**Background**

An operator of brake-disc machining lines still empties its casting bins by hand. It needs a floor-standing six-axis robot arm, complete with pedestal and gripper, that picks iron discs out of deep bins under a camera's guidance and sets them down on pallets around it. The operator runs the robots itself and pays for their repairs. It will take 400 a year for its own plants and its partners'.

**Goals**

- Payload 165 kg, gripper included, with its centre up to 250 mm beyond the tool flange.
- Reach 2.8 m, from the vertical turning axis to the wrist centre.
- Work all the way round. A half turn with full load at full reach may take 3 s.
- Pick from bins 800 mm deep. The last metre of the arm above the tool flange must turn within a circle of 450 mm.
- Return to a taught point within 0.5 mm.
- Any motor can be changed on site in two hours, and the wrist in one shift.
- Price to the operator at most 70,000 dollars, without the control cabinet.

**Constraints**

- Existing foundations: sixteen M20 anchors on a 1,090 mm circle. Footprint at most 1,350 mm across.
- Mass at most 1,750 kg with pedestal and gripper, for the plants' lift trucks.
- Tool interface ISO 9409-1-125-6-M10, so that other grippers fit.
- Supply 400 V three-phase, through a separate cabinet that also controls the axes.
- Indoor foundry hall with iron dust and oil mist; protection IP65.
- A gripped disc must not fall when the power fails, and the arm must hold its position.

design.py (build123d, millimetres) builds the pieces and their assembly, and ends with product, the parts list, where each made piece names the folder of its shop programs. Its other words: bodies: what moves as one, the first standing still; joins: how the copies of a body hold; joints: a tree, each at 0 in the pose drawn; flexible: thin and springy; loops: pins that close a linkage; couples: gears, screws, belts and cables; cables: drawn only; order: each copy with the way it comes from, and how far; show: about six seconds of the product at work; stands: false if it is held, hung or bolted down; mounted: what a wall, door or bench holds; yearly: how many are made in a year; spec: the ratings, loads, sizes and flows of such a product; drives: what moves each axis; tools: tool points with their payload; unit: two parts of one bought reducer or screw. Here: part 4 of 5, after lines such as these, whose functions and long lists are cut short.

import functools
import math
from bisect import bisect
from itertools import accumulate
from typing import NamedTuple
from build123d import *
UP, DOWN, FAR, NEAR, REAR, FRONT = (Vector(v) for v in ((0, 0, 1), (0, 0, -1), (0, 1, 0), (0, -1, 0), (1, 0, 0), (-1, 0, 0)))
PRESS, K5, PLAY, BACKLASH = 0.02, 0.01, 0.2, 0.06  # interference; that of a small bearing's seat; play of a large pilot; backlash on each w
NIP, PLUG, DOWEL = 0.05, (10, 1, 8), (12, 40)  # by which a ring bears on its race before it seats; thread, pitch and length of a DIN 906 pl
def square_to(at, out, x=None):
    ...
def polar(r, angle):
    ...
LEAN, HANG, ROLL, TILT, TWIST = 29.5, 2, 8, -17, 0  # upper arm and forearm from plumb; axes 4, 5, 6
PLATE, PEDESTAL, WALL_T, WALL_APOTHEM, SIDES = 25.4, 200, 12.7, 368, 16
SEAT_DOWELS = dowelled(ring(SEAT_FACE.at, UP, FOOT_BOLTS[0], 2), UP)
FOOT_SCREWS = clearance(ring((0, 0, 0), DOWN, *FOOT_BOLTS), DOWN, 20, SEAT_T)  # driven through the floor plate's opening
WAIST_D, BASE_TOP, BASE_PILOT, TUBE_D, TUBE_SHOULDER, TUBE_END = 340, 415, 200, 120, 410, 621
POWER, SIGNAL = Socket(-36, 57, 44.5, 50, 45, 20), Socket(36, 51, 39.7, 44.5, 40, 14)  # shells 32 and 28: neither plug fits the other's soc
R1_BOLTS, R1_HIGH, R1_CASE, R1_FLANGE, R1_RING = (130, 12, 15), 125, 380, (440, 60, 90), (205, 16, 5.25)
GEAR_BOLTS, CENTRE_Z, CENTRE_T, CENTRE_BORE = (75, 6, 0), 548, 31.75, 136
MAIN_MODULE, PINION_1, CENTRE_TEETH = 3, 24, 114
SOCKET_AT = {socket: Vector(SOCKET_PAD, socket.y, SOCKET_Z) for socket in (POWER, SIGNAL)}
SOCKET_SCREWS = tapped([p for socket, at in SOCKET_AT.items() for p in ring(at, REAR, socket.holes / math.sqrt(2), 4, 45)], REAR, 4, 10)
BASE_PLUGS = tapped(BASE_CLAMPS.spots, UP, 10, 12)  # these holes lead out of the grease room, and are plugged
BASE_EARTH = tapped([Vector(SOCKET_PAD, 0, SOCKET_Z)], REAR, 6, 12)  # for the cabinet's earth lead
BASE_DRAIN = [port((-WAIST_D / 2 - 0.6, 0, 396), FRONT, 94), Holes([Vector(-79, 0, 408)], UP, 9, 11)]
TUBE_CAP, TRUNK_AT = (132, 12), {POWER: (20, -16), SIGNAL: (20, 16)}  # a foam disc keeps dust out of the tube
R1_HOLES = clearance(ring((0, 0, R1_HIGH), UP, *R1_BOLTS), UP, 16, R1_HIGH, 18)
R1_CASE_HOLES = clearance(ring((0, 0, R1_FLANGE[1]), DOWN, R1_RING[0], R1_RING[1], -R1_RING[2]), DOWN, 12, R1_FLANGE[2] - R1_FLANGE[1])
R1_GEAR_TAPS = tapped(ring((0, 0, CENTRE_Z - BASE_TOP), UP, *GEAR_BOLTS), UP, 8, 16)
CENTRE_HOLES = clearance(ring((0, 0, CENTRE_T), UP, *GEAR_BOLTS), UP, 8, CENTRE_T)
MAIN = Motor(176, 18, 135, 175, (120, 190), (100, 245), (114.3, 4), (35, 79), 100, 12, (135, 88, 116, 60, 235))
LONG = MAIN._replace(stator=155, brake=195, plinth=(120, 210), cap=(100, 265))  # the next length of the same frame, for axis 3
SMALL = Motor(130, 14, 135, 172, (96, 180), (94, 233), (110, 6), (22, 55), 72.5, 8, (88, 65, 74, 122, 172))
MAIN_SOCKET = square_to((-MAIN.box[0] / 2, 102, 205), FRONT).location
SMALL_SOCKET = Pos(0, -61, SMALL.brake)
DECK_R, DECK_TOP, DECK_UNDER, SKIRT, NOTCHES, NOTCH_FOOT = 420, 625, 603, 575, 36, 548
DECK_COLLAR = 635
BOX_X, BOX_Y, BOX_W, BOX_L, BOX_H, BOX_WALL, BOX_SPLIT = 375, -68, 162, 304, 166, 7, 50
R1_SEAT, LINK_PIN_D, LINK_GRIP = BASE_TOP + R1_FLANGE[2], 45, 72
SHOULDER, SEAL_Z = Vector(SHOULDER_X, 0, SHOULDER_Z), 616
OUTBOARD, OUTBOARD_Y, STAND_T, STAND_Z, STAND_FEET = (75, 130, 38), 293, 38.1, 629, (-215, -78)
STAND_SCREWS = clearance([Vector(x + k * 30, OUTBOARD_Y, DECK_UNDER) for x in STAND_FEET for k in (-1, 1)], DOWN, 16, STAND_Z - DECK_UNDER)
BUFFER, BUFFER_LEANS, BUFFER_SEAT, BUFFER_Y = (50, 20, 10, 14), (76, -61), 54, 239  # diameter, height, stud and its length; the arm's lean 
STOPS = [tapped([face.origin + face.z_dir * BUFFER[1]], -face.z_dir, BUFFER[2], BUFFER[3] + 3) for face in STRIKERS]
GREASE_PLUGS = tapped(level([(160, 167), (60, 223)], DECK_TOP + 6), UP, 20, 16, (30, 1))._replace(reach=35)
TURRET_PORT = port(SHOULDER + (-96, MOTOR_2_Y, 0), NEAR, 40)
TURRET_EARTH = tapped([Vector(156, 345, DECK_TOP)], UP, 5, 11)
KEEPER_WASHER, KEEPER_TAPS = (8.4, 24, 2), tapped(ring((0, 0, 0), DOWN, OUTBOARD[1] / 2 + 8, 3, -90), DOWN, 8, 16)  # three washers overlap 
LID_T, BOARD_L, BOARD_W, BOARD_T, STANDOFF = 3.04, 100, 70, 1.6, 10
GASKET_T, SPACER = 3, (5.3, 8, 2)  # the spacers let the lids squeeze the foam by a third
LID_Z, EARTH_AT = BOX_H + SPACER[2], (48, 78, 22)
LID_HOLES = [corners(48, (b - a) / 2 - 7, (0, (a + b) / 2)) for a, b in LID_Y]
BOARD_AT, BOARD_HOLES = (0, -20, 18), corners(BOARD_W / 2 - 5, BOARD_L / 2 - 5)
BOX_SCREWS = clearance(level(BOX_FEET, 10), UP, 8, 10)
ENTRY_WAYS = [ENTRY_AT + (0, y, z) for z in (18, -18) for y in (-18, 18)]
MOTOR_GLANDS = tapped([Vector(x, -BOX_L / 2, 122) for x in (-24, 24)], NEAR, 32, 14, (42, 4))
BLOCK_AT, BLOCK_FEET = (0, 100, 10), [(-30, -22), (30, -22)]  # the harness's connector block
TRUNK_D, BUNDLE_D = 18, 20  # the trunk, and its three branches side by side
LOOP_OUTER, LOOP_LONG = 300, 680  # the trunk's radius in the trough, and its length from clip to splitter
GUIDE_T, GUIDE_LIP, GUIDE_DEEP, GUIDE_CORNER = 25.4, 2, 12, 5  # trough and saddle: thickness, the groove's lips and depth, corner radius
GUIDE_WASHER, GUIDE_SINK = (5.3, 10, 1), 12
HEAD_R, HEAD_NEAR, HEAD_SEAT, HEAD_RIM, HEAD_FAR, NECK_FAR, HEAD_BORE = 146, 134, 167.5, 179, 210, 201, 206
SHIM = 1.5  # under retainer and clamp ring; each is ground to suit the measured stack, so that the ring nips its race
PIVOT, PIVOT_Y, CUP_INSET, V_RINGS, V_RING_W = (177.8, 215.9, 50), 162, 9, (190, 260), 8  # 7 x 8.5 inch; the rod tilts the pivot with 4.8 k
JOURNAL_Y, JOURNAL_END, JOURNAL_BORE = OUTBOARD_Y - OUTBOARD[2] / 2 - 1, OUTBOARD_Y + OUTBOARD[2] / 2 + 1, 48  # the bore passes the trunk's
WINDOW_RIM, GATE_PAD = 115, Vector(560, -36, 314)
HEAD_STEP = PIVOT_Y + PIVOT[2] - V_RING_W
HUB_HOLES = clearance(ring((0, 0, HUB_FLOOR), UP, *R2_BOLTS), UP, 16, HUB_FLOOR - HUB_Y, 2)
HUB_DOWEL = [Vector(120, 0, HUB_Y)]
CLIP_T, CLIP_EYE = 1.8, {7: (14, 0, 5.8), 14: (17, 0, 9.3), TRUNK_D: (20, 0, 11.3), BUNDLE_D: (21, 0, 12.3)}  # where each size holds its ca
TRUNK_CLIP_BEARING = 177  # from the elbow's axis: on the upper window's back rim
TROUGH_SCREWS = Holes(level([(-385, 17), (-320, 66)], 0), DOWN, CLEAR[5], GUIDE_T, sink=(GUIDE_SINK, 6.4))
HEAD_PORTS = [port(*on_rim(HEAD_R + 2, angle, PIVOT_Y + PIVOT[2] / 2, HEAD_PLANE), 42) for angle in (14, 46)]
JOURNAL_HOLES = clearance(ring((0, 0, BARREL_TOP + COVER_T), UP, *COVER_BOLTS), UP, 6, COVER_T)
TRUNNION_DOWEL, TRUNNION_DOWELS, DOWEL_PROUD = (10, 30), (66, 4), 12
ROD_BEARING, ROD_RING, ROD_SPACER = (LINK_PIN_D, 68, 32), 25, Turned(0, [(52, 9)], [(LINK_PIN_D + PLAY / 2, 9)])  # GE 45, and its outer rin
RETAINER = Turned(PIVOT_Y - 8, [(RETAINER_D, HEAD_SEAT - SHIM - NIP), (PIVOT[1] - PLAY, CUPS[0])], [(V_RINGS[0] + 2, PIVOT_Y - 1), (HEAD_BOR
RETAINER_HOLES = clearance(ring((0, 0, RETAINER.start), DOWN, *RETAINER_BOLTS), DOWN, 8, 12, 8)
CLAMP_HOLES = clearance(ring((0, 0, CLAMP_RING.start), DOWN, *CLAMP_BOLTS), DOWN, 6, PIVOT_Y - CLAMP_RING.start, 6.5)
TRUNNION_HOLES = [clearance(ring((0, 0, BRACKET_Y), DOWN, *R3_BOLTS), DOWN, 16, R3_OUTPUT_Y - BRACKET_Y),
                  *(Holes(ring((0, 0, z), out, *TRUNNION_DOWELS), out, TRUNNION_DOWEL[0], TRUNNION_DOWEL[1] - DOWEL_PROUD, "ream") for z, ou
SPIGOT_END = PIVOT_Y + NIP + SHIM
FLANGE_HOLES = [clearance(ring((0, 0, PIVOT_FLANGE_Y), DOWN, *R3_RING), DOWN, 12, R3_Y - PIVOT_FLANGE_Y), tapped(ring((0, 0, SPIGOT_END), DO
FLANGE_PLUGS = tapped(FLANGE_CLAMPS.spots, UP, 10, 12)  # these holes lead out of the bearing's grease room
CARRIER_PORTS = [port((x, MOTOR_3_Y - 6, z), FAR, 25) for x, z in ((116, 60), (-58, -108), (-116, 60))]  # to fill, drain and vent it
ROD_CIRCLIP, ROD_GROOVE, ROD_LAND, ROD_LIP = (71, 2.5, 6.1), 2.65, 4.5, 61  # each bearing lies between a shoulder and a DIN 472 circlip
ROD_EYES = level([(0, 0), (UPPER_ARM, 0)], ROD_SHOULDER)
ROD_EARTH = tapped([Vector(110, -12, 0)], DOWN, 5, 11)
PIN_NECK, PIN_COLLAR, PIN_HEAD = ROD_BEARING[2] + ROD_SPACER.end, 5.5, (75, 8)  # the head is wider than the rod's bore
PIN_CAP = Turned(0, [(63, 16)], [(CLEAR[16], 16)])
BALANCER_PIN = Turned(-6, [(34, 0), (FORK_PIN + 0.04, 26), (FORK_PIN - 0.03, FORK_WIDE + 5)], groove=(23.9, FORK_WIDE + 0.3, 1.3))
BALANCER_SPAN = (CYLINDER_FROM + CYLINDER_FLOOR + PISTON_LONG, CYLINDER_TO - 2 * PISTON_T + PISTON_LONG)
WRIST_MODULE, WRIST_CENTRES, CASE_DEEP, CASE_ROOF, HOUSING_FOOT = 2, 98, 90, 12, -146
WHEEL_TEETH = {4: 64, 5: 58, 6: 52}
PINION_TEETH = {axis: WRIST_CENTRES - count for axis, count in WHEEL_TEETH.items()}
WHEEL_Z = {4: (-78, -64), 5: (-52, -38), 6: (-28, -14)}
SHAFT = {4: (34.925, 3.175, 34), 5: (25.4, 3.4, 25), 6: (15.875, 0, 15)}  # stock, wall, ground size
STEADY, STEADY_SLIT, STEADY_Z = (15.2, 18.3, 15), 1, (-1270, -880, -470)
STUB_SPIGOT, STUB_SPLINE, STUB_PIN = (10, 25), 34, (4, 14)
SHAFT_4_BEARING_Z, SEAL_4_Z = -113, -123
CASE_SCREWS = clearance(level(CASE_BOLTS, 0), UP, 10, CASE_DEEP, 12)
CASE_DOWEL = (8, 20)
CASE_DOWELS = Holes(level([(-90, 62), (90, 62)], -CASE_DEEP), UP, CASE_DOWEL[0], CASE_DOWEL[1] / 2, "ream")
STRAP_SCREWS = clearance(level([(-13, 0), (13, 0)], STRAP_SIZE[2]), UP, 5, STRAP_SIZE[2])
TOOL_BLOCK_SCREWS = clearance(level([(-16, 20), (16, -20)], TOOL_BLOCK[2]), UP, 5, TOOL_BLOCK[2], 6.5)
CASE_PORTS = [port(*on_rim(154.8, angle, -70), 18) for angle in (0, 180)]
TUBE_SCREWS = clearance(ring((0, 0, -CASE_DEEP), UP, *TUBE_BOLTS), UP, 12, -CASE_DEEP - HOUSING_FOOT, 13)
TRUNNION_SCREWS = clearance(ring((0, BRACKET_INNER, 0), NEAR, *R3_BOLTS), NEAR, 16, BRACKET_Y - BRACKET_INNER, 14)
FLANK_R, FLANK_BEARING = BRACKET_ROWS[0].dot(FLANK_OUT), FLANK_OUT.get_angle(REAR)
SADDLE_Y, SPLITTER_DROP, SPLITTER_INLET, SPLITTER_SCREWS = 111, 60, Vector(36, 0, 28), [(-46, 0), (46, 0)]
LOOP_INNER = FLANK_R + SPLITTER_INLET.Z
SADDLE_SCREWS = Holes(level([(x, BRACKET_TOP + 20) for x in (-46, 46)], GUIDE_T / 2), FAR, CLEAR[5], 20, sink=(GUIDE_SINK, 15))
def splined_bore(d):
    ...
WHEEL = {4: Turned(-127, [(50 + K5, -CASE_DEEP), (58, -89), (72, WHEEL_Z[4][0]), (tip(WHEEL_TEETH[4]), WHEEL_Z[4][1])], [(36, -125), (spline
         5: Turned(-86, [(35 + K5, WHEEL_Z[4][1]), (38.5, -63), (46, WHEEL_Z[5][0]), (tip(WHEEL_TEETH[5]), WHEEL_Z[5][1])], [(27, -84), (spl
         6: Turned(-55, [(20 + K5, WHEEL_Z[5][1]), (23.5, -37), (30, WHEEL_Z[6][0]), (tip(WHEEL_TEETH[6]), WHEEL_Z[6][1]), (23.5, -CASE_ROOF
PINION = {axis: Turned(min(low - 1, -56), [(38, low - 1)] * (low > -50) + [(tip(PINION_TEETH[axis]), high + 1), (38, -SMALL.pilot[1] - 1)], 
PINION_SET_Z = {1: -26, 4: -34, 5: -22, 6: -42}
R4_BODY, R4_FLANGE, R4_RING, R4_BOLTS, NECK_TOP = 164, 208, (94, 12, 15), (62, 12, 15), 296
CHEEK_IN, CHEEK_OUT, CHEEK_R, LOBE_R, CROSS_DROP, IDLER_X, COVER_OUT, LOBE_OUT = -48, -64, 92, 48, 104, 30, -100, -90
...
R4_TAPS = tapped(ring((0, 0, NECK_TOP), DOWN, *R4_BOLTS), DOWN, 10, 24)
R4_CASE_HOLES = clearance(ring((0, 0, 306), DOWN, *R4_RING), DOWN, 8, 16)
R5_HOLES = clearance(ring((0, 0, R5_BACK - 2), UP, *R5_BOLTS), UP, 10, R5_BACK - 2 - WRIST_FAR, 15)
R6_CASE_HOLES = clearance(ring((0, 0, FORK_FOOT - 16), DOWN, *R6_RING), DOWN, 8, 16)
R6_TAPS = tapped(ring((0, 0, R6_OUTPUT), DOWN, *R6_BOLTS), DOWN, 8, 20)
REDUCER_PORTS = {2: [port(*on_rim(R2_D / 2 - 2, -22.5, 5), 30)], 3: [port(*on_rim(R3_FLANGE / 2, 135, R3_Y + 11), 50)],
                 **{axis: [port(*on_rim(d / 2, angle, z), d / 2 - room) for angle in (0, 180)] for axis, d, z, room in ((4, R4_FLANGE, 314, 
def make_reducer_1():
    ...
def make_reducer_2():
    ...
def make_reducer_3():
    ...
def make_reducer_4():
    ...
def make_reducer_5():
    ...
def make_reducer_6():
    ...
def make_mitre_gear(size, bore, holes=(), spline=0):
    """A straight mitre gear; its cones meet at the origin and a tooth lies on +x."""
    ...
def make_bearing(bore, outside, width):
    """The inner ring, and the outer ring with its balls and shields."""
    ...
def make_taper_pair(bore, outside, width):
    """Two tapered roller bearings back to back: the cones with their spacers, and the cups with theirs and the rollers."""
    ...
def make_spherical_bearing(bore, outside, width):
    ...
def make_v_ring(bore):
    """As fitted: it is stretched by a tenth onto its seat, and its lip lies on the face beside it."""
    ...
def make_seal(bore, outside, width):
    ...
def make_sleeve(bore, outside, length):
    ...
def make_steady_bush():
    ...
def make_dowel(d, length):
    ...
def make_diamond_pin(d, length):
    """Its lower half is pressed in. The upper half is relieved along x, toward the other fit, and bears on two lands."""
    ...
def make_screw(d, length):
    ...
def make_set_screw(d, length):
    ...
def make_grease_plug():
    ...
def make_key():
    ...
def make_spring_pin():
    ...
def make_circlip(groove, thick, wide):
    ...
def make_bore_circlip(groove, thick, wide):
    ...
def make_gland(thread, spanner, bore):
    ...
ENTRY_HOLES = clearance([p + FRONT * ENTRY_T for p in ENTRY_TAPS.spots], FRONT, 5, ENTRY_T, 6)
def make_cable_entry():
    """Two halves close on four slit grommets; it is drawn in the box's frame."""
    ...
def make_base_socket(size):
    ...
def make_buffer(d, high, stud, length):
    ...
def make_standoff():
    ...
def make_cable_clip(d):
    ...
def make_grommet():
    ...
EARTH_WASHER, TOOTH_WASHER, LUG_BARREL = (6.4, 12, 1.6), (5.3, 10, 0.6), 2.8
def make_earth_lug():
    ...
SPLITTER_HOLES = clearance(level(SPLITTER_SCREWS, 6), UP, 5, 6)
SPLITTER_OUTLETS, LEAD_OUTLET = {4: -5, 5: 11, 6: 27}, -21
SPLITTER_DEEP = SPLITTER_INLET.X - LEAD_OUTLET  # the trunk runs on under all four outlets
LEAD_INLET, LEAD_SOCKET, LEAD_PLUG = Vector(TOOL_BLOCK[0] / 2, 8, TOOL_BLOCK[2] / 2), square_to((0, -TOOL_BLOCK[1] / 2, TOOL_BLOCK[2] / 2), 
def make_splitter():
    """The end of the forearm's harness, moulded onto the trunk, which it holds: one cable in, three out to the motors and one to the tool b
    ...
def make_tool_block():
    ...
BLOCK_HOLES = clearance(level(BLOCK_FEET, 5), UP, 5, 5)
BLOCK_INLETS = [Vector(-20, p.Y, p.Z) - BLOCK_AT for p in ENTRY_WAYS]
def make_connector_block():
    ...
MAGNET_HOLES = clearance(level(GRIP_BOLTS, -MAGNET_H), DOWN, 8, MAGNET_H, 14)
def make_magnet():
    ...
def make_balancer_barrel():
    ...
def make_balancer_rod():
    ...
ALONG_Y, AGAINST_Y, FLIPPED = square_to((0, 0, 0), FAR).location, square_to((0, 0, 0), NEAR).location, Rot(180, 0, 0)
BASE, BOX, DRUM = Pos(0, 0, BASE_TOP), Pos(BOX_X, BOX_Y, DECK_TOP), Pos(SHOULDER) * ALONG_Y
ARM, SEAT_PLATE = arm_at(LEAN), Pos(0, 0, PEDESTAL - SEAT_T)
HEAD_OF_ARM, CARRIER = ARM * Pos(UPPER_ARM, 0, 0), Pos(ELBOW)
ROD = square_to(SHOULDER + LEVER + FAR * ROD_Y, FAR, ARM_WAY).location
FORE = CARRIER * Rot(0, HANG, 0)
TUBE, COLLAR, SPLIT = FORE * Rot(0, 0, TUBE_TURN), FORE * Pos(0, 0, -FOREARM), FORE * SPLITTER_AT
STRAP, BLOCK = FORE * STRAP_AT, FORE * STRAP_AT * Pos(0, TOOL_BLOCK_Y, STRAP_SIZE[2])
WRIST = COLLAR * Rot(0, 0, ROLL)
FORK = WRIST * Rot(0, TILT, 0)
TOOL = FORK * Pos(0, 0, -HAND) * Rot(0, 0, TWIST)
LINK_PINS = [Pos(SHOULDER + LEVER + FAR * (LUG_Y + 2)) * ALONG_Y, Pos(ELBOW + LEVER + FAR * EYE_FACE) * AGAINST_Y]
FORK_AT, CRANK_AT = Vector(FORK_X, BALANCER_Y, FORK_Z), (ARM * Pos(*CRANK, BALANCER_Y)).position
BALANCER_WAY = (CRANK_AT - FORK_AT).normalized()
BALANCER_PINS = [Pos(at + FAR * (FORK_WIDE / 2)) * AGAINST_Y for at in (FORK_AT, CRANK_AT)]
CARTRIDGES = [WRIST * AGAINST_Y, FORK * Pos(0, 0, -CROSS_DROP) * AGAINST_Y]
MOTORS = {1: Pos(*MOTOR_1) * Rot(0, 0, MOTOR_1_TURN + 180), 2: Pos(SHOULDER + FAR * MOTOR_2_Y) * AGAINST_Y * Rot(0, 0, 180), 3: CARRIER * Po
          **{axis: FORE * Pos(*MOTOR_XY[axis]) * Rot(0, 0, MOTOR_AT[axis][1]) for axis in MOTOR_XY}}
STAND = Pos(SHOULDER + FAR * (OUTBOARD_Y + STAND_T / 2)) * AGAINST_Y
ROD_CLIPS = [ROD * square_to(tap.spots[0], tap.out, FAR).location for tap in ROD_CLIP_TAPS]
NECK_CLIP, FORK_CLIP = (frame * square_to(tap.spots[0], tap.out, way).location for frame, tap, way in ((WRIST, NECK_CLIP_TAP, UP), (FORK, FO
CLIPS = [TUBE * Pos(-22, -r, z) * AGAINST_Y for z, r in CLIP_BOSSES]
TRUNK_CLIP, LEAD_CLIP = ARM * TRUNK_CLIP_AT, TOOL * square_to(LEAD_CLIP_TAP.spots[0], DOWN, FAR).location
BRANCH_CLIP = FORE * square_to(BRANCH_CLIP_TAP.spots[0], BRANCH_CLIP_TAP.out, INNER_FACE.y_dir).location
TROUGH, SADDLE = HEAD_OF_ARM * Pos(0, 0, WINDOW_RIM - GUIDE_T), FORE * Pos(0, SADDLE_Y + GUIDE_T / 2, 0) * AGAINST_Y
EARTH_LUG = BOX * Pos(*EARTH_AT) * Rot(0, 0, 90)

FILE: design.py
BOND_SEATS = [TURRET_EARTH.seats()[0], ROD * square_to(ROD_EARTH.spots[0], DOWN, FRONT).location]
BOND_LUGS = [seat * Pos(0, 0, TOOTH_WASHER[2]) for seat in BOND_SEATS]
LID_SCREWS = [BOX * Pos(x, y, LID_Z + LID_T) for x, y in LID_HOLES[0] + LID_HOLES[1]]


def axis_of(place):
    return Plane(place).z_dir


def in_mesh(mate, mate_teeth, place, teeth):
    """`place` turned about its axis until a gap meets the mate's tooth."""
    angles, tangents = [], []
    for own, other in ((Plane(mate), Plane(place)), (Plane(place), Plane(mate))):
        toward = other.origin - own.origin + other.z_dir
        angles.append(math.degrees(math.atan2(toward.dot(own.y_dir), toward.dot(own.x_dir))))
        tangents.append(own.z_dir.cross(toward))
    return place * Rot(0, 0, angles[1] + (180 - math.copysign(mate_teeth, tangents[0].dot(tangents[1])) * angles[0]) / teeth)


CENTRE_GEAR = Pos(0, 0, CENTRE_Z)
BEVEL_5, BEVEL_6 = COLLAR, COLLAR * FLIPPED
INPUT_5 = in_mesh(BEVEL_5, BIG_BEVEL[1], WRIST * ALONG_Y, BIG_BEVEL[1])
CROSS = [in_mesh(BEVEL_6, SMALL_BEVEL[1], CARTRIDGES[0], SMALL_BEVEL[1])]
IDLER_PIN = FORK * Pos(IDLER_X, 0, -CROSS_DROP / 2) * AGAINST_Y
IDLER_AT = in_mesh(CROSS[0], SIDE_TEETH, IDLER_PIN, IDLER_TEETH)
CROSS.append(in_mesh(IDLER_AT, IDLER_TEETH, CARTRIDGES[1], SIDE_TEETH))
OUTPUT_BEVEL = in_mesh(CROSS[1], SMALL_BEVEL[1], FORK * Pos(0, 0, -CROSS_DROP) * FLIPPED, SMALL_BEVEL[1])
INPUT_6 = OUTPUT_BEVEL * FLIPPED * Pos(0, 0, CROSS_DROP)
ROTORS = {1: in_mesh(CENTRE_GEAR, CENTRE_TEETH, MOTORS[1], PINION_1), 2: MOTORS[2] * Rot(0, 0, 180), 3: MOTORS[3] * Rot(0, 0, 180),
          **{axis: in_mesh(FORE, WHEEL_TEETH[axis], MOTORS[axis], PINION_TEETH[axis]) for axis in WHEEL}}


def seated(frames, holes, lift=0):
    return [frame * seat for frame in (frames if isinstance(frames, list) else [frames]) for seat in holes.seats(lift)]


def pin_pair(frame, holes):
    """The feet of a dowel and of a diamond pin, whose x points along the line between them."""
    return [frame * square_to(at - holes.out * holes.depth, holes.out, holes.spots[0] - holes.spots[1]).location for at in holes.spots]


def set_on(frame, z, shaft):
    return [frame * square_to((-shaft / 2 - SET_SCREW[1], 0, z), FRONT, UP).location]


def pin_through(frame, z):
    return frame * square_to((CROSS_PIN[1] / 2, 0, z), REAR).location


HERE = Location()
# Class 12.9, all with thread locker, which also seals those that reach a grease room. The flat joints of these rooms are bedded in liquid gasket.
SCREWS = {  # size, length, body, places
    "Foot screw": (20, 65, "base", seated(SEAT_PLATE, FOOT_SCREWS)),
    "Socket screw": (4, 12, "base", seated(HERE, SOCKET_SCREWS, 4)),
    "Base earth screw": (6, 12, "base", seated(HERE, BASE_EARTH, EARTH_WASHER[2])),
    "Reducer 1 shaft screw": (16, 130, "base", seated(BASE, R1_HOLES)),
    "Centre gear screw": (8, 45, "centre gear", seated(CENTRE_GEAR, CENTRE_HOLES)),
    "Reducer 1 case screw": (12, 50, "turret", seated(BASE, R1_CASE_HOLES)),
    "Motor 1 screw": (12, 35, "turret", seated(MOTORS[1], motor_holes(MAIN))),
    "Reducer 2 case screw": (12, 130, "turret", seated(DRUM, R2_CASE_HOLES)),
    "Stand screw": (16, 50, "turret", seated(HERE, STAND_SCREWS)),
    "Keeper screw": (8, 16, "turret", seated(STAND, KEEPER_TAPS, KEEPER_WASHER[2])),
    "Entry screw": (5, 20, "turret", seated(BOX, ENTRY_HOLES)),
    "Turret earth screw": (5, 10, "turret", [BOND_LUGS[0] * Pos(0, 0, 1)]),
    "Rod earth screw": (5, 10, "tie rod", [BOND_LUGS[1] * Pos(0, 0, 1)]),
    "Rod clip screw": (5, 8, "tie rod", [clip * Pos(0, 0, CLIP_T) for clip in ROD_CLIPS]),
    "Motor 2 screw": (12, 35, "turret", seated(MOTORS[2], motor_holes(MAIN))),
    "Box screw": (8, 20, "turret", seated(BOX, BOX_SCREWS)),
    "Block screw": (5, 12, "turret", seated(BOX * Pos(*BLOCK_AT), BLOCK_HOLES)),
    "Board screw": (3, 6, "turret", [BOX * Pos(*BOARD_AT) * Pos(x, y, STANDOFF + BOARD_T) for x, y in BOARD_HOLES]),
    "Box earth screw": (5, 10, "turret", [EARTH_LUG * Pos(0, 0, 1)]),
    "Lid screw": (5, 14, "turret", [place * Pos(0, 0, TOOTH_WASHER[2]) for place in LID_SCREWS]),
    "Lug pin screw": (16, 40, "turret", [LINK_PINS[0] * Pos(0, 0, LINK_GRIP + PIN_CAP.end)]),
    "Hub screw": (16, 65, "upper arm", seated(ARM, HUB_HOLES)),
    "Hub cover screw": (6, 22, "upper arm", seated(ARM, JOURNAL_HOLES)),
    "Trunk clip screw": (5, 8, "upper arm", [TRUNK_CLIP * Pos(0, 0, CLIP_T)]),
    "Trough screw": (5, 30, "upper arm", seated(TROUGH, TROUGH_SCREWS, GUIDE_WASHER[2])),  # these and the saddle's take 1 N m
    "Retainer screw": (8, 20, "upper arm", seated(HEAD_OF_ARM, RETAINER_HOLES)),
    "Reducer 3 case screw": (12, 60, "carrier", seated(CARRIER * ALONG_Y, FLANGE_HOLES[0])),
    "Clamp ring screw": (6, 25, "carrier", seated(CARRIER * ALONG_Y, CLAMP_HOLES)),
    "Motor 3 screw": (12, 35, "carrier", seated(MOTORS[3], motor_holes(MAIN))),
    "Lever pin screw": (16, 40, "carrier", [LINK_PINS[1] * Pos(0, 0, LINK_GRIP + PIN_CAP.end)]),
    "Trunnion screw": (16, 160, "forearm", seated(FORE, TRUNNION_SCREWS)),
    "Tube screw": (12, 60, "forearm", seated(FORE, TUBE_SCREWS)),
    "Gear case screw": (10, 90, "forearm", seated(FORE, CASE_SCREWS)),
    **{f"Motor {axis} screw": (8, 25, "forearm", seated(MOTORS[axis], motor_holes(SMALL))) for axis in WHEEL},
    "Collar screw": (8, 35, "forearm", seated(COLLAR, R4_CASE_HOLES)),
    "Splitter screw": (5, 14, "forearm", seated(SPLIT, SPLITTER_HOLES)),
    "Saddle screw": (5, 14, "forearm", seated(SADDLE, SADDLE_SCREWS, GUIDE_WASHER[2])),
    "Branch clip screw": (5, 8, "forearm", [BRANCH_CLIP * Pos(0, 0, CLIP_T)]),
    "Strap screw": (5, 12, "forearm", seated(STRAP, STRAP_SCREWS)),
    "Tool block screw": (5, 20, "forearm", seated(BLOCK, TOOL_BLOCK_SCREWS)),
    "Clip screw": (5, 8, "forearm", [clip * Pos(0, 0, CLIP_T) for clip in CLIPS]),
    "Neck screw": (10, 40, "wrist", seated(WRIST, NECK_SCREWS)),
    "Foot cap screw": (5, 12, "wrist", seated(WRIST, FOOT_CAP_HOLES)),
    "Neck clip screw": (5, 8, "wrist", [NECK_CLIP * Pos(0, 0, CLIP_T)]),
    "Fork clip screw": (5, 8, "fork", [FORK_CLIP * Pos(0, 0, CLIP_T)]),
    "Reducer 5 shaft screw": (10, 60, "wrist", seated(WRIST * ALONG_Y, R5_HOLES)),
    "Upper cartridge screw": (6, 18, "wrist", seated(CARTRIDGES[0], CARTRIDGE_HOLES)),
    "Lower cartridge screw": (6, 18, "fork", seated(CARTRIDGES[1], CARTRIDGE_HOLES)),
    "Reducer 5 case screw": (8, 45, "fork", seated(FORK * ALONG_Y, REDUCER_COVER_HOLES)),
    "Gear cover screw": (5, 28, "fork", seated(FORK, COVER_SCREWS)),
    "Reducer 6 case screw": (8, 30, "fork", seated(FORK, R6_CASE_HOLES)),
    "Tool flange screw": (8, 25, "flange", seated(TOOL, TOOL_FLANGE_SCREWS)),
    "Bracket screw": (10, 30, "flange", seated(TOOL, GRIP_SCREWS[0]) + seated(TOOL, GRIP_SCREWS[1])),
    "Lead clip screw": (5, 8, "flange", [LEAD_CLIP * Pos(0, 0, CLIP_T)]),
    "Magnet screw": (8, 110, "flange", seated(TOOL * GRIP, MAGNET_HOLES))}
SET_SCREWS = {f"Pinion {axis} set screw": (f"rotor {axis}", set_on(ROTORS[axis], z, (SMALL if axis in PINION else MAIN).shaft[0])) for axis, z in PINION_SET_Z.items()}  # they keep the keyed pinions from sliding
PORTS = [(body, frame * holes.seats()[0]) for body, frame, ports in (
    ("base", HERE, BASE_DRAIN[:1]), ("turret", HERE, [TURRET_PORT]), ("turret", DRUM, REDUCER_PORTS[2]), ("upper arm", ARM, HEAD_PORTS), ("carrier", CARRIER, CARRIER_PORTS), ("carrier", CARRIER * ALONG_Y, REDUCER_PORTS[3]),
    ("forearm", FORE, CASE_PORTS), ("forearm", COLLAR, REDUCER_PORTS[4]), ("wrist", WRIST, WRIST_PORTS), ("fork", FORK, FORK_PORTS + COVER_PORTS + REDUCER_PORTS[6]), ("fork", FORK * ALONG_Y, REDUCER_PORTS[5])) for holes in ports]
DOWELS = [  # body, what it is pressed into, and the middle of its length
    ("base", "Seat plate-1", SEAT_PLATE * Pos(SEAT_DOWELS.spots[0])), ("turret", "Turret-1", Pos(STAND_FEET[1], OUTBOARD_Y, STAND_Z))]
HUB_PINS = [ARM * Pos(HUB_DOWEL[0] + UP * (DOWEL[1] / 2)) * FLIPPED, BASE * Pos(R1_BOLTS[0], 0, -DOWEL[1] / 2), pin_pair(SEAT_PLATE, SEAT_DOWELS)[1]]
CASE_PINS, COVER_PINS = pin_pair(FORE, CASE_DOWELS), pin_pair(FORK, CHEEK_DOWELS)
TRUNNION_PINS = [place for holes in TRUNNION_HOLES[1:] for place in seated(FORE * ALONG_Y, holes, -holes.depth)]
# The ball bearings are sealed (2RS) and have C3 clearance; a ring that turns against its load is 0.01 tight, the others lie line to line, against a shoulder or bonded
BEARINGS = {  # bore, outside and width; trade name; grams; for each copy its place, the inner ring's body and seat, the outer ring's body and seat
    "Pivot bearing": (PIVOT, "matched pair of tapered roller bearings LL735449/LL735410 with spacers, back to back, 177.8 x 215.9 x 50, 250 kN a row", 3300, [(CARRIER * ALONG_Y * Pos(0, 0, PIVOT_Y), "carrier", "Pivot flange-1", "upper arm", "Upper arm-1")]),
    "Outboard bearing": (OUTBOARD, "sealed spherical roller bearing 75 x 130 x 38, 240 kN", 2100, [(DRUM * Pos(0, 0, OUTBOARD_Y - OUTBOARD[2] / 2), "upper arm", None, "turret", "Bearing stand-1")]),
    "Rod bearing": (ROD_BEARING, "spherical plain bearing GE 45 UK-2RS, 45 x 68 x 32, PTFE lined, 360 kN", 400,
                    [(pin * Pos(0, 0, -PIN_NECK), body, None, "tie rod", "Tie rod-1") for pin, body in zip(LINK_PINS, ("turret", "carrier"))]),
    "Shaft 4 bearing": ((50, 80, 23), "double row angular contact ball bearing 3010-2RS, 50 x 80 x 23", 380, [(FORE * Pos(0, 0, SHAFT_4_BEARING_Z), "shaft 4", "Wheel 4-1", "forearm", "Forearm housing-1")]),
    "Shaft 5 bearing": ((35, 47, 10), "double row angular contact ball bearing 3807-2RS, 35 x 47 x 10", 40, [(FORE * Pos(0, 0, WHEEL_Z[4][1] - 10), "shaft 5", "Wheel 5-1", "shaft 4", "Wheel 4-1")]),
    "Shaft 6 bearing": ((20, 32, 7), "BEARING 6804", 18, [(FORE * Pos(0, 0, WHEEL_Z[5][1] - 7), "shaft 6", "Wheel 6-1", "shaft 5", "Wheel 5-1"), (FORE * Pos(0, 0, -CASE_ROOF), "shaft 6", "Wheel 6-1", "forearm", None)]),
    "Neck bearing": ((25, 47, 12), "BEARING 6005", 80, [(WRIST * Pos(0, 0, z), "shaft 5", "Shaft 5-1", "wrist", None) for z in (NECK_TOP - 12, BIG_BEVEL[4])]),
    "Foot bearing": ((15, 32, 9), "BEARING 6002", 30, [(WRIST * Pos(0, 0, -43), "shaft 6", "Shaft 6-1", "wrist", "Foot cap-1")]),
    "Small bearing": (CROSS_BEARING, "deep groove ball bearing 6302-2RS, 15 x 42 x 13, 11.9 kN", 82,
                      [(CARTRIDGES[k] * Pos(0, 0, z), f"cross shaft {k + 1}", f"Cross shaft-{k + 1}", body, None) for k, body in enumerate(("wrist", "fork")) for z in (CARTRIDGE.start, CARTRIDGE.end - CROSS_BEARING[2])]),
    "Support bearing": (SUPPORT, "sealed thin section bearing 80 x 100 x 10, radial, 15 kN", 150, [(CARTRIDGES[0] * Pos(0, 0, -CHEEK_OUT - 12), "wrist", "Cartridge-1", "fork", "Wrist fork-1")]),
    "Idler bearing": ((12, 28, 8), "BEARING 6001", 22, [(IDLER_PIN * Pos(0, 0, 69), "fork", "Idler pin-1", "idler", "Idler-1")])}


def copies(piece, places):
    return [place * piece for place in places]


def screws(name):
    size, length, _, places = SCREWS[name]
    return copies(make_screw(size, length), places)


def rings(name, which, make=make_bearing):
    return copies(make(*BEARINGS[name][0])[which], [copy[0] for copy in BEARINGS[name][3]])


if __name__ == "__main__":
    reducer = {1: make_reducer_1(), 2: make_reducer_2(), 3: make_reducer_3(), 4: make_reducer_4(), 5: make_reducer_5(), 6: make_reducer_6()}
    set_screw = make_set_screw(*SET_SCREW)
    assembly = Compound(children=[
        make_floor_plate(),  # Floor plate-1
        *copies(make_pedestal_wall(), [Pos(0, 0, PLATE) * Rot(0, 0, 90 * k) for k in range(4)]),  # Pedestal wall
        Pos(0, 0, PEDESTAL - PLATE) * make_top_plate(),  # Top plate-1
        SEAT_PLATE * make_seat_plate(),  # Seat plate-1

        make_base(),  # Base-1
        *copies(make_set_screw(BASE_PLUGS.d, 10), BASE_PLUGS.seats()),  # Base plug
        BASE_EARTH.seats()[0] * make_sleeve(*EARTH_WASHER),  # Earth washer-1
        make_cable_tube(),  # Cable tube-1
        square_to(SOCKET_AT[POWER], REAR).location * make_base_socket(POWER),  # Base socket-1
        square_to(SOCKET_AT[SIGNAL], REAR).location * make_base_socket(SIGNAL),  # Signal socket-1
        *copies(make_dowel(*DOWEL), [place * Pos(0, 0, -DOWEL[1] / 2) for *_, place in DOWELS]),  # Dowel
        *copies(make_set_screw(PLUG[0], PLUG[2]), [place for *_, place in PORTS]),  # Port plug
        BASE * reducer[1][0],  # Reducer 1 case-1
        BASE * reducer[1][1],  # Reducer 1 shaft-1
        BASE * reducer[1][2],  # Reducer 1 input-1
        DRUM * reducer[2][0],  # Reducer 2 case-1
        ARM * reducer[2][1],  # Reducer 2 shaft-1
        DRUM * reducer[2][2],  # Reducer 2 input-1
        CARRIER * ALONG_Y * reducer[3][0],  # Reducer 3 case-1
        FORE * ALONG_Y * reducer[3][1],  # Reducer 3 shaft-1
        CARRIER * ALONG_Y * reducer[3][2],  # Reducer 3 input-1
        COLLAR * reducer[4][0],  # Reducer 4 case-1
        WRIST * reducer[4][1],  # Reducer 4 shaft-1
        COLLAR * reducer[4][2],  # Reducer 4 input-1
        FORK * ALONG_Y * reducer[5][0],  # Reducer 5 case-1
        WRIST * ALONG_Y * reducer[5][1],  # Reducer 5 shaft-1
        INPUT_5 * reducer[5][2],  # Reducer 5 input-1
        FORK * reducer[6][0],  # Reducer 6 case-1
        FORK * Rot(0, 0, TWIST) * reducer[6][1],  # Reducer 6 shaft-1
        INPUT_6 * reducer[6][2],  # Reducer 6 input-1
        *copies(make_stator(MAIN), [MOTORS[axis] for axis in (1, 2)]),  # Main motor stator
        *copies(make_brake(MAIN), [MOTORS[axis] for axis in (1, 2)]),  # Main motor brake
        *copies(make_encoder(MAIN), [MOTORS[axis] for axis in (1, 2)]),  # Main motor encoder
        *copies(make_rotor(MAIN), [ROTORS[axis] for axis in (1, 2)]),  # Main motor rotor
        MOTORS[3] * make_stator(LONG),  # Elbow motor stator-1
        MOTORS[3] * make_brake(LONG),  # Elbow motor brake-1
        MOTORS[3] * make_encoder(LONG),  # Elbow motor encoder-1
        ROTORS[3] * make_rotor(LONG),  # Elbow motor rotor-1
        *copies(make_plug(SOCKET_D[MAIN]), [MOTORS[axis] * MAIN_SOCKET for axis in (1, 2, 3)]),  # Main motor plug
        *copies(make_stator(SMALL), [MOTORS[axis] for axis in (4, 5, 6)]),  # Wrist motor stator
        *copies(make_brake(SMALL), [MOTORS[axis] for axis in (4, 5, 6)]),  # Wrist motor brake
        *copies(make_encoder(SMALL), [MOTORS[axis] for axis in (4, 5, 6)]),  # Wrist motor encoder
        *copies(make_rotor(SMALL), [ROTORS[axis] for axis in (4, 5, 6)]),  # Wrist motor rotor
        *copies(make_plug(SOCKET_D[SMALL]), [MOTORS[axis] * SMALL_SOCKET for axis in (4, 5, 6)]),  # Wrist motor plug
        CENTRE_GEAR * make_centre_gear(),  # Centre gear-1
        ROTORS[1] * make_pinion_1(),  # Pinion 1-1
        ROTORS[4] * make_pinion_4(),  # Pinion 4-1
        ROTORS[5] * make_pinion_5(),  # Pinion 5-1
        ROTORS[6] * make_pinion_6(),  # Pinion 6-1
        make_turret(),  # Turret-1
        Pos(0, 0, SEAL_Z) * FLIPPED * make_seal(TUBE_D, 150, 12),  # Tube seal-1
        *copies(make_grease_plug(), GREASE_PLUGS.seats()),  # Grease plug
        *copies(make_buffer(*BUFFER), [stop.seats()[0] for stop in STOPS]),  # Buffer
        Pos(0, 0, DECK_COLLAR - TUBE_CAP[1]) * make_tube_cap(),  # Tube cap-1
        STAND * make_bearing_stand(),  # Bearing stand-1
        *copies(make_sleeve(*KEEPER_WASHER), seated(STAND, KEEPER_TAPS)),  # Keeper washer
        BOX * make_junction_box(),  # Junction box-1
        BOX * Pos(0, 0, BOX_H) * make_lid_gasket(),  # Lid gasket-1
        *copies(make_sleeve(*SPACER), [BOX * Pos(x, y, BOX_H) for x, y in LID_HOLES[0] + LID_HOLES[1]]),  # Lid spacer
        BOX * Pos(0, 0, LID_Z) * make_large_lid(),  # Large lid-1
        BOX * Pos(0, 0, LID_Z) * make_small_lid(),  # Small lid-1
        *copies(make_earth_lug(), [EARTH_LUG, *BOND_LUGS]),  # Earth lug
        *copies(make_sleeve(*TOOTH_WASHER), LID_SCREWS + BOND_SEATS),  # Tooth washer
        *copies(make_standoff(), [BOX * Pos(*BOARD_AT) * Pos(x, y) for x, y in BOARD_HOLES]),  # Standoff
        BOX * Pos(*BOARD_AT) * Pos(0, 0, STANDOFF) * make_battery_board(),  # Battery board-1
        BOX * Pos(*BLOCK_AT) * make_connector_block(),  # Connector block-1
        BOX * make_cable_entry(),  # Cable entry-1
        *copies(make_gland(32, 36, 15), seated(BOX, MOTOR_GLANDS)),  # Large gland
        ARM * make_upper_arm(),  # Upper arm-1
        ARM * make_hub_cover(),  # Hub cover-1
        *copies(make_diamond_pin(*DOWEL), HUB_PINS),  # Hub diamond pin
        ARM * Pos(0, 0, JOURNAL_END) * make_grommet(),  # Grommet-1
        TRUNK_CLIP * make_cable_clip(TRUNK_D),  # Trunk clip-1
        BRANCH_CLIP * make_cable_clip(BUNDLE_D),  # Branch clip-1
        TROUGH * make_trunk_trough(),  # Trunk trough-1
        SADDLE * make_trunk_saddle(),  # Trunk saddle-1
        *copies(make_sleeve(*GUIDE_WASHER), seated(TROUGH, TROUGH_SCREWS) + seated(SADDLE, SADDLE_SCREWS)),  # Guide washer
        HEAD_OF_ARM * Pos(0, 0, HEAD_SEAT - SHIM) * make_cup_shim(),  # Cup shim-1
        HEAD_OF_ARM * make_bearing_retainer(),  # Bearing retainer-1
        CARRIER * make_elbow_carrier(),  # Elbow carrier-1
        CARRIER * ALONG_Y * make_pivot_flange(),  # Pivot flange-1
        CARRIER * ALONG_Y * Pos(0, 0, SPIGOT_END - SHIM) * make_cone_shim(),  # Cone shim-1
        CARRIER * ALONG_Y * make_clamp_ring(),  # Clamp ring-1
        *copies(make_set_screw(FLANGE_PLUGS.d, 10), seated(CARRIER * ALONG_Y, FLANGE_PLUGS)),  # Flange plug
        CARRIER * ALONG_Y * Pos(0, 0, RETAINER.start - V_RING_W) * make_v_ring(V_RINGS[0]),  # Small face seal-1
        HEAD_OF_ARM * Pos(0, 0, HEAD_STEP) * make_v_ring(V_RINGS[1]),  # Large face seal-1
        ROD * make_tie_rod(),  # Tie rod-1
        *copies(make_cable_clip(14), ROD_CLIPS),  # Rod clip
        *copies(make_bore_circlip(*ROD_CIRCLIP), [ROD * Pos(at + UP * ROD_RING) for at in ROD_EYES]),  # Rod circlip
        *copies(make_rod_spacer(), [pin * Pos(0, 0, -ROD_SPACER.end) for pin in LINK_PINS]),  # Rod spacer
        *copies(make_link_pin(), LINK_PINS),  # Link pin
        *copies(make_pin_cap(), [pin * Pos(0, 0, LINK_GRIP) for pin in LINK_PINS]),  # Pin cap
        square_to(FORK_AT, FAR, BALANCER_WAY).location * make_balancer_barrel(),  # Balancer barrel-1
        square_to(CRANK_AT, FAR, BALANCER_WAY).location * make_balancer_rod(),  # Balancer rod-1
        *copies(make_balancer_pin(), BALANCER_PINS),  # Balancer pin
        *copies(make_circlip(BALANCER_PIN.groove[0], 1.2, 3), [pin * Pos(0, 0, BALANCER_PIN.groove[1]) for pin in BALANCER_PINS]),  # Pin circlip
        FORE * ALONG_Y * make_trunnion(),  # Trunnion-1
        *copies(make_dowel(TRUNNION_DOWEL[0] + K5, TRUNNION_DOWEL[1]), TRUNNION_PINS),  # Trunnion dowel
        FORE * make_forearm_housing(),  # Forearm housing-1
        FORE * make_gear_case(),  # Gear case-1
        CASE_PINS[0] * make_dowel(*CASE_DOWEL),  # Case dowel-1
        CASE_PINS[1] * make_diamond_pin(*CASE_DOWEL),  # Case diamond pin-1
        TUBE * make_forearm_tube(),  # Forearm tube-1
        FORE * Pos(0, 0, SEAL_4_Z) * make_seal(50, 72, 8),  # Shaft seal-1
        FORE * Pos(0, 0, WHEEL[4].inside[2][1]) * make_seal(35, 45, 7),  # Wheel 5 seal-1
        FORE * Pos(0, 0, WHEEL[5].inside[1][1]) * make_seal(20, 30, 7),  # Wheel 6 seal-1
        SPLIT * make_splitter(),  # Splitter-1
        STRAP * make_block_strap(),  # Block strap-1
        BLOCK * make_tool_block(),  # Tool block-1
        BLOCK * LEAD_SOCKET * make_plug(LEAD_PLUG),  # Lead plug-1
        *copies(make_cable_clip(7), [*CLIPS, LEAD_CLIP, NECK_CLIP, FORK_CLIP]),  # Cable clip
        FORE * make_shaft_4(),  # Shaft 4-1
        FORE * make_wheel_4(),  # Wheel 4-1
        FORE * make_shaft_5(),  # Shaft 5-1
        FORE * make_wheel_5(),  # Wheel 5-1
        FORE * make_shaft_6(),  # Shaft 6-1
        FORE * make_spline_stub(),  # Spline stub-1
        FORE * stub_pin_hole(STUB_PIN[1]).seats(-STUB_PIN[1])[0] * make_dowel(*STUB_PIN),  # Stub pin-1
        *copies(make_steady_bush(), [FORE * Pos(0, 0, z) for z in STEADY_Z]),  # Steady bush
        FORE * make_wheel_6(),  # Wheel 6-1
        WRIST * make_wrist_housing(),  # Wrist housing-1
        WRIST * make_neck_sleeve(),  # Neck sleeve-1
        WRIST * make_foot_cap(),  # Foot cap-1
        *copies(make_mitre_gear(BIG_BEVEL, splined_bore(SHAFT[5][2]), spline=SHAFT[5][2]), [BEVEL_5, INPUT_5]),  # Large mitre gear
        *copies(make_mitre_gear(SMALL_BEVEL, SHAFT[6][2], [cross_hole(BEVEL_PIN_AT, SMALL_BEVEL[3])]), [BEVEL_6, *CROSS, OUTPUT_BEVEL]),  # Small mitre gear
        *copies(make_spring_pin(), [pin_through(place, BEVEL_PIN_AT) for place in (BEVEL_6, *CROSS, OUTPUT_BEVEL)]),  # Spring pin
        *copies(make_cartridge(), CARTRIDGES),  # Cartridge
        *copies(make_cross_shaft(), CROSS),  # Cross shaft
        *copies(make_key(), [place * KEY_SEAT.location for place in CROSS]),  # Key
        *copies(make_side_gear(), CROSS),  # Side gear
        *copies(make_circlip(CROSS_SHAFT.groove[0], 1, 2.2), [place * Pos(0, 0, CROSS_SHAFT.groove[1]) for place in CROSS]),  # Gear circlip
        IDLER_PIN * Pos(0, 0, 49) * make_dowel(12, 30),  # Idler pin-1
        IDLER_AT * make_idler(),  # Idler-1
        FORK * make_wrist_fork(),  # Wrist fork-1
        FORK * make_gear_cover(),  # Gear cover-1
        COVER_PINS[0] * make_dowel(*COVER_DOWEL),  # Cover dowel-1
        COVER_PINS[1] * make_diamond_pin(*COVER_DOWEL),  # Cover diamond pin-1
        FORK * ALONG_Y * make_reducer_cover(),  # Reducer cover-1
        TOOL * make_tool_flange(),  # Tool flange-1
        TOOL * make_centring_ring(),  # Centring ring-1
        TOOL * Pos(*TOOL_DOWEL[0], -10) * make_dowel(10, 20),  # Tool dowel-1
        TOOL * make_gripper_bracket(),  # Gripper bracket-1
        TOOL * GRIP * make_magnet(),  # Magnet-1
        *rings("Pivot bearing", 0, make_taper_pair),  # Pivot bearing inner ring
        *rings("Pivot bearing", 1, make_taper_pair),  # Pivot bearing outer ring
        *rings("Outboard bearing", 0),  # Outboard bearing inner ring
        *rings("Outboard bearing", 1),  # Outboard bearing outer ring
        *rings("Rod bearing", 0, make_spherical_bearing),  # Rod bearing inner ring
        *rings("Rod bearing", 1, make_spherical_bearing),  # Rod bearing outer ring
        *rings("Shaft 4 bearing", 0),  # Shaft 4 bearing inner ring
        *rings("Shaft 4 bearing", 1),  # Shaft 4 bearing outer ring
        *rings("Shaft 5 bearing", 0),  # Shaft 5 bearing inner ring
        *rings("Shaft 5 bearing", 1),  # Shaft 5 bearing outer ring
        *rings("Shaft 6 bearing", 0),  # Shaft 6 bearing inner ring
        *rings("Shaft 6 bearing", 1),  # Shaft 6 bearing outer ring
        *rings("Neck bearing", 0),  # Neck bearing inner ring
        *rings("Neck bearing", 1),  # Neck bearing outer ring
        *rings("Foot bearing", 0),  # Foot bearing inner ring
        *rings("Foot bearing", 1),  # Foot bearing outer ring
        *rings("Small bearing", 0),  # Small bearing inner ring
        *rings("Small bearing", 1),  # Small bearing outer ring
        *rings("Support bearing", 0),  # Support bearing inner ring
        *rings("Support bearing", 1),  # Support bearing outer ring
        *rings("Idler bearing", 0),  # Idler bearing inner ring
        *rings("Idler bearing", 1),  # Idler bearing outer ring
        *screws("Foot screw"),  # Foot screw
        *screws("Socket screw"),  # Socket screw
        *screws("Base earth screw"),  # Base earth screw
        *screws("Reducer 1 shaft screw"),  # Reducer 1 shaft screw
        *screws("Centre gear screw"),  # Centre gear screw
        *screws("Reducer 1 case screw"),  # Reducer 1 case screw
        *screws("Motor 1 screw"),  # Motor 1 screw
        *screws("Reducer 2 case screw"),  # Reducer 2 case screw
        *screws("Stand screw"),  # Stand screw
        *screws("Keeper screw"),  # Keeper screw
        *screws("Entry screw"),  # Entry screw
        *screws("Turret earth screw"),  # Turret earth screw
        *screws("Rod earth screw"),  # Rod earth screw
        *screws("Rod clip screw"),  # Rod clip screw
        *screws("Motor 2 screw"),  # Motor 2 screw
        *screws("Box screw"),  # Box screw
        *screws("Block screw"),  # Block screw
        *screws("Board screw"),  # Board screw
        *screws("Box earth screw"),  # Box earth screw
        *screws("Lid screw"),  # Lid screw
        *screws("Lug pin screw"),  # Lug pin screw
        *screws("Hub screw"),  # Hub screw
        *screws("Hub cover screw"),  # Hub cover screw
        *screws("Trunk clip screw"),  # Trunk clip screw
        *screws("Trough screw"),  # Trough screw
        *screws("Retainer screw"),  # Retainer screw
        *screws("Reducer 3 case screw"),  # Reducer 3 case screw
        *screws("Clamp ring screw"),  # Clamp ring screw
        *screws("Motor 3 screw"),  # Motor 3 screw
        *screws("Lever pin screw"),  # Lever pin screw
        *screws("Trunnion screw"),  # Trunnion screw
        *screws("Tube screw"),  # Tube screw
        *screws("Gear case screw"),  # Gear case screw
        *screws("Motor 4 screw"),  # Motor 4 screw
        *screws("Motor 5 screw"),  # Motor 5 screw
        *screws("Motor 6 screw"),  # Motor 6 screw
        *screws("Collar screw"),  # Collar screw
        *screws("Splitter screw"),  # Splitter screw
        *screws("Saddle screw"),  # Saddle screw
        *screws("Branch clip screw"),  # Branch clip screw
        *screws("Strap screw"),  # Strap screw
        *screws("Tool block screw"),  # Tool block screw
        *screws("Clip screw"),  # Clip screw
        *screws("Neck screw"),  # Neck screw
        *screws("Foot cap screw"),  # Foot cap screw
        *screws("Neck clip screw"),  # Neck clip screw
        *screws("Fork clip screw"),  # Fork clip screw
        *screws("Reducer 5 shaft screw"),  # Reducer 5 shaft screw
        *screws("Upper cartridge screw"),  # Upper cartridge screw
        *screws("Lower cartridge screw"),  # Lower cartridge screw
        *screws("Reducer 5 case screw"),  # Reducer 5 case screw
        *screws("Gear cover screw"),  # Gear cover screw
        *screws("Reducer 6 case screw"),  # Reducer 6 case screw
        *screws("Tool flange screw"),  # Tool flange screw
        *screws("Bracket screw"),  # Bracket screw
        *screws("Lead clip screw"),  # Lead clip screw
        *screws("Magnet screw"),  # Magnet screw
        *copies(set_screw, SET_SCREWS["Pinion 1 set screw"][1]),  # Pinion 1 set screw
        *copies(set_screw, SET_SCREWS["Pinion 4 set screw"][1]),  # Pinion 4 set screw
        *copies(set_screw, SET_SCREWS["Pinion 5 set screw"][1]),  # Pinion 5 set screw
        *copies(set_screw, SET_SCREWS["Pinion 6 set screw"][1]),  # Pinion 6 set screw
    ])


# ---- The product
def each(name, count=None):
    count = count or len(SCREWS[name][3] if name in SCREWS else SET_SCREWS[name][1])
    return [f"{name}-{k + 1}" for k in range(count)]


def one(*names):
    return [f"{name}-1" for name in names]


def xyz(vector):
    return [round(v, 5) for v in Vector(vector)]


def made(material, finish, *names):
    return {name: {"folder": name.lower().replace(" ", "_"), "material": material, "finish": finish} for name in names}


def bought(name, grams, finish="ground steel", material="steel", threads=()):
    return {"bought": name, "material": material, "finish": finish, "grams": grams, **({"threads": list(threads)} if threads else {})}


def thread(male, d, pitch, start, end):
    return {"male": male, "d": d, "pitch": pitch, "from": xyz(start), "to": xyz(end)}


def taps(*patterns):
    return [thread(False, h.d, h.pitch, p, p - h.out * h.depth) for h in patterns for p in h.spots]


def motor_parts(axis, parts=("stator", "brake", "encoder")):
    kind, k = ("Main", axis) if axis < 3 else ("Elbow", 1) if axis == 3 else ("Wrist", axis - 3)
    return [f"{kind} motor {part}-{k}" for part in parts]


def reducer_parts(axis):
    return one(*(f"Reducer {axis} {part}" for part in ("case", "shaft", "input")))


def bearing(name, k=1):
    return [f"{name} inner ring-{k}", f"{name} outer ring-{k}"]


def put(names, way=None, travel=0):
    return {"put": [names] if isinstance(names, str) else names, **({"from": xyz(way), "travel": travel} if way else {})}


def bring(names, *moves):
    return {"put": names, "path": [xyz(move) for move in moves]}


def drive_in(name, beyond=20):
    return put(each(name), axis_of(SCREWS[name][3][0]), SCREWS[name][1] + beyond)


def drive_round(name, reach=200):
    """Screws under a flange, each brought in from its own side."""
    _, length, _, places = SCREWS[name]
    middle = sum((place.position for place in places), Vector()) / len(places)
    return [bring([copy], axis_of(place) * (length + 5), (place.position - middle).normalized() * reach) for copy, place in zip(each(name), places)]


def tighten(name):
    return [put(copy, axis_of(place), 200) for copy, place in zip(each(name), SET_SCREWS[name][1])]


def group(name, steps, way, travel, **words):
    return [{"group": name, "steps": steps}, put("@" + name, way, travel) | words]


def hinge(name, on, moves, place, limits=None, way=None):
    return {"name": name, "type": "hinge", "on": on, "moves": moves, "at": xyz(place.position), "axis": xyz(way or axis_of(place)), **({"range": limits} if limits else {})}


def via(body, frame, at, way):
    return [body, xyz((frame * Pos(*at)).position), xyz(Plane(frame).from_local_coords(Vector(way).normalized()) - frame.position)]


def cable(d, *through):
    return {"d": d, "finish": "black rubber", "through": list(through)}


def into_plug(body, axis):
    plug = MOTORS[axis] * (MAIN_SOCKET if axis < 4 else SMALL_SOCKET)
    return [via(body, plug, (0, 0, z), DOWN) for z in (50, 14)]


def from_block(at, way, gland):
    """From a plug of the connector block out through a gland."""
    return [via("turret", BOX * Pos(*BLOCK_AT), at - way * 8, way), via("turret", BOX, gland - way * 25, way), via("turret", BOX, gland + way * 40, way)]


def trunk(socket, k):
    """From the turret's box down through the hollow axis, and in a loop to a socket of the base: 1.1 m to take the twist of axis 1."""
    (x, y), side = TRUNK_AT[socket], math.copysign(1, socket.y)
    return cable(socket.cable, *from_block(BLOCK_INLETS[k], FRONT, ENTRY_WAYS[k]), via("turret", HERE, (100, 18 + 20 * side, DECK_TOP + ENTRY_WAYS[k].Z), (-1, -0.1, 0)), via("turret", HERE, (x, y, DECK_COLLAR + 5), DOWN),
                 via("base", HERE, (x, y, 412), DOWN), via("base", HERE, (-44, 22 * side, 348), (-1, 0.15 * side, -0.1)), via("base", HERE, (-104, 50 * side, 288), (0, 0.5 * side, -1)),
                 via("base", HERE, (-34, 74 * side, 226), REAR), via("base", HERE, (46, 56 * side, 273), (1, -0.45 * side, 1)), *(via("base", HERE, SOCKET_AT[socket] + FRONT * x, REAR) for x in (60, 4)))


def loose_turn(body, frame, radii, top, drop, start):
    """Turns round an axis, clockwise in quarters, as slack for its twist."""
    return [via(body, frame, (*polar(r, start - 90 * k), top - drop * k), (*polar(math.pi * r / 2, start - 90 * k - 90), -drop)) for k, r in enumerate(radii)]


def through_clip(body, clip, d, way):
    return [via(body, clip, Vector(CLIP_EYE[d]) + way * along, way) for along in (-10, 10)]

def elbow_loop():
    """From the arm's clip along the trough, round the rolling bend onto the saddle, and into the splitter. Bearings are the upper arm's."""
    middle, half = (LOOP_OUTER + LOOP_INNER) / 2, (LOOP_OUTER - LOOP_INNER) / 2
    clip, saddle, trough_y = TRUNK_CLIP_BEARING, 90 + LEAN + HANG - FLANK_BEARING, WINDOW_RIM - GUIDE_T / 2
    wound = LOOP_LONG - math.pi * half - SPLITTER_DROP + SPLITTER_INLET.X
    bend = (LOOP_OUTER * clip + LOOP_INNER * saddle - math.degrees(wound)) / (2 * middle)
    trough = [HEAD_OF_ARM * Rot(0, 0, clip + (bend - clip) * k / 3) for k in (1, 2, 3)]
    return [*(via("upper arm", TRUNK_CLIP, Vector(CLIP_EYE[TRUNK_D]) + FAR * y, NEAR) for y in (7, 0)), *(via("upper arm", frame, (LOOP_OUTER, 0, trough_y), NEAR) for frame in trough),
            via("upper arm", trough[-1], (middle, -half, trough_y), FRONT), via("forearm", trough[-1], (LOOP_INNER, 0, SADDLE_Y), FAR),
            *(via("forearm", SPLIT, SPLITTER_INLET + REAR * x, FRONT) for x in (10, -SPLITTER_DEEP))]


def half_turn(start, end):
    """Two points of a cable that run opposite ways, and the crest of the half circle between them."""
    body, at, way = start
    half = (Vector(end[1]) - Vector(at)) / 2
    return [start, via(body, Pos(*at), half + (Vector(way) - Vector(end[2])) * (half.length / 2), half), end]


def branch(axis, lane, rise):
    """From the splitter round behind motor 6, through the clip, and up between the motors to its plug."""
    root, outlet = (via("forearm", SPLIT, (SPLITTER_OUTLETS[axis], 0, z), UP) for z in (SPLITTER_INLET.Z, 50))
    behind, clipped = (via("forearm", BRANCH_CLIP, Vector(CLIP_EYE[BUNDLE_D]) + (lane[0], y, lane[1]), FAR) for y in (-82 - lane[0], 7))
    above, plugged = into_plug("forearm", axis)
    foot, top = (via("forearm", FORE, (*rise, z), UP) for z in (110, SMALL.brake + 50))
    return cable(9, root, *half_turn(outlet, behind), clipped, foot, *half_turn(top, above), plugged)


def pinned(k, place):
    return put(f"Spring pin-{k}", Plane(place).x_dir, 35)


def cartridge_steps(k):
    out = axis_of(CROSS[k - 1])
    return [put(f"Cartridge-{k}"), *group(f"cross shaft {k}", [put(f"Cross shaft-{k}"), put(bearing("Small bearing", 2 * k), out, 30)], out, 55),
            put(bearing("Small bearing", 2 * k - 1), -out, 30), put(f"Small mitre gear-{k + 1}", -out, 25), pinned(k + 1, CROSS[k - 1])]


def plug_ports(*bodies):
    return [put(plug, axis_of(place), 15) for plug, (body, place) in zip(PORT_PLUGS, PORTS) if body in bodies]


def geared_motor(axis):
    way = axis_of(MOTORS[axis])
    return [*group(f"motor {axis}", [put(motor_parts(axis, ("stator", "brake", "encoder", "rotor"))), put(f"Pinion {axis}-1", -way, 80), *tighten(f"Pinion {axis} set screw")], way, 100), drive_in(f"Motor {axis} screw")]


GREY, LIGHT = "#707272 paint", "#a9a9a9 paint"
MOTOR_NAMES = {"Main": (MAIN, "AC servo motor 5 kW 400 V, 24 N m rated, 70 N m peak, 4000 rpm, with 24 V brake, absolute encoder and thermal protector", (15500, 5500, 600, 6400)),
               "Elbow": (LONG, "AC servo motor 6 kW 400 V, 28.6 N m rated, 85 N m peak, 4000 rpm, with 24 V brake, absolute encoder and thermal protector", (18300, 5500, 600, 7400)),
               "Wrist": (SMALL, "AC servo motor 2.5 kW 400 V, 11 N m rated, 30 N m peak, 4000 rpm, with 24 V brake, absolute encoder and thermal protector", (6400, 2200, 450, 2300))}
REDUCERS = {  # ratio, name, grams and threads of case, shaft and input
    1: (35.6, "hollow cycloidal reducer 440 mm, 35.6:1, 3400 N m, with main bearings and seals", (31000, 46000, 6000), ((), (), taps(R1_GEAR_TAPS))),
    2: (210, "cycloidal reducer 344 mm, 210:1, 4900 N m, with main bearings and seals", (29000, 45000, 2100), (taps(*REDUCER_PORTS[2]), taps(R2_TAPS), ())),
    3: (210, "compact cycloidal reducer 350 mm, 210:1, 4900 N m, with main bearings and seals", (20000, 35500, 1500), (taps(*REDUCER_PORTS[3]), taps(R3_TAPS), ())),
    4: (64, "hollow cycloidal reducer 208 mm, 64:1, 980 N m, with main bearings and seals", (4000, 6800, 1700), (taps(*REDUCER_PORTS[4]), taps(R4_TAPS), ())),
    5: (81, "cycloidal reducer 192 mm, 81:1, 980 N m, with main bearings and seals", (3400, 5800, 500), (taps(*REDUCER_PORTS[5]), (), ())),
    6: (81, "cycloidal reducer 208 mm, 81:1, 590 N m, with main bearings and seals", (4200, 4600, 200), (taps(*REDUCER_PORTS[6]), taps(R6_TAPS), ()))}
BALANCER = f"nitrogen counterbalance cylinder, pulling, 24 kN, {BALANCER_SPAN[1] - BALANCER_SPAN[0]} mm stroke, with charging valve and bushed eyes"
FORE_UP, WRIST_Y, HAND_UP, GRIP_UP = axis_of(FORE), axis_of(WRIST * ALONG_Y), axis_of(FORK), axis_of(TOOL * GRIP)
BALANCER_LONG = (CRANK_AT - FORK_AT).length
BODIES = {
    "base": one("Floor plate", "Top plate", "Seat plate", "Base", "Cable tube", "Reducer 1 shaft", "Earth washer", "Base socket", "Signal socket") + each("Pedestal wall", 4) + each("Base plug", 4) + ["Hub diamond pin-2", "Hub diamond pin-3"],
    "turret": one("Turret", "Reducer 1 case", "Reducer 2 case", "Tube seal", "Tube cap", "Bearing stand", "Link pin", "Rod spacer", "Pin cap", "Balancer pin", "Pin circlip")
    + one("Junction box", "Large lid", "Small lid", "Lid gasket", "Battery board", "Connector block", "Cable entry") + motor_parts(1) + motor_parts(2) + each("Main motor plug", 2)
    + each("Grease plug", 2) + each("Buffer", 2) + each("Standoff", 4) + each("Large gland", 2) + each("Earth lug", 2) + each("Tooth washer", 9) + each("Lid spacer", 8) + each("Keeper washer", 3),
    "centre gear": one("Centre gear", "Reducer 1 input"),
    "rotor 1": one("Main motor rotor", "Pinion 1"),
    "upper arm": one("Upper arm", "Hub diamond pin", "Reducer 2 shaft", "Hub cover", "Grommet", "Trunk clip", "Trunk trough", "Cup shim", "Bearing retainer", "Large face seal") + each("Guide washer", 2) + ["Balancer pin-2", "Pin circlip-2"],
    "rotor 2": ["Main motor rotor-2", "Reducer 2 input-1"],
    "carrier": one("Elbow carrier", "Pivot flange", "Cone shim", "Clamp ring", "Small face seal", "Reducer 3 case") + motor_parts(3) + each("Flange plug", 4) + ["Main motor plug-3", "Link pin-2", "Rod spacer-2", "Pin cap-2"],
    "tie rod": ["Tie rod-1", *each("Rod circlip", 2), *each("Rod clip", 2), "Earth lug-3", "Tooth washer-10"],
    "balancer barrel": ["Balancer barrel-1"], "balancer rod": ["Balancer rod-1"],
    "rotor 3": one("Elbow motor rotor", "Reducer 3 input"),
    "forearm": one("Forearm housing", "Trunnion", "Reducer 3 shaft", "Gear case", "Forearm tube", "Shaft seal", "Splitter", "Trunk saddle", "Branch clip", "Block strap", "Tool block", "Lead plug", "Case dowel", "Case diamond pin", "Reducer 4 case") + motor_parts(4) + motor_parts(5) + motor_parts(6)
    + each("Wrist motor plug", 3) + each("Cable clip", 3) + each("Trunnion dowel", 8) + each("Guide washer", 4)[2:],
    **{f"rotor {axis}": [*motor_parts(axis, ["rotor"]), f"Pinion {axis}-1"] for axis in WHEEL},
    "shaft 4": one("Shaft 4", "Wheel 4", "Wheel 5 seal", "Reducer 4 input"),
    "wrist": one("Wrist housing", "Reducer 4 shaft", "Reducer 5 shaft", "Neck sleeve", "Foot cap", "Cartridge") + ["Cable clip-5"],
    "shaft 5": one("Shaft 5", "Wheel 5", "Wheel 6 seal", "Large mitre gear"),
    "input 5": ["Reducer 5 input-1", "Large mitre gear-2"],
    "shaft 6": one("Shaft 6", "Spline stub", "Stub pin", "Wheel 6", "Small mitre gear", "Spring pin") + each("Steady bush", 3),
    "fork": one("Wrist fork", "Reducer 5 case", "Reducer cover", "Gear cover", "Reducer 6 case", "Idler pin", "Cover dowel", "Cover diamond pin") + ["Cartridge-2", "Cable clip-6"],
    **{f"cross shaft {k}": [f"Cross shaft-{k}", f"Small mitre gear-{k + 1}", f"Spring pin-{k + 1}", f"Key-{k}", f"Side gear-{k}", f"Gear circlip-{k}"] for k in (1, 2)},
    "idler": ["Idler-1"],
    "input 6": ["Reducer 6 input-1", "Small mitre gear-4", "Spring pin-4"],
    "flange": one("Tool flange", "Reducer 6 shaft", "Centring ring", "Tool dowel", "Gripper bracket", "Magnet") + ["Cable clip-4"]}
PORT_PLUGS, LARGE_DOWELS = each("Port plug", len(PORTS)), each("Dowel", len(DOWELS))
FITTED = [*((copy, body) for name, (_, _, body, _) in SCREWS.items() for copy in each(name)), *((copy, body) for name, (body, _) in SET_SCREWS.items() for copy in each(name)),
          *((copy, body) for copy, (body, *_) in zip(PORT_PLUGS + LARGE_DOWELS, PORTS + DOWELS))]
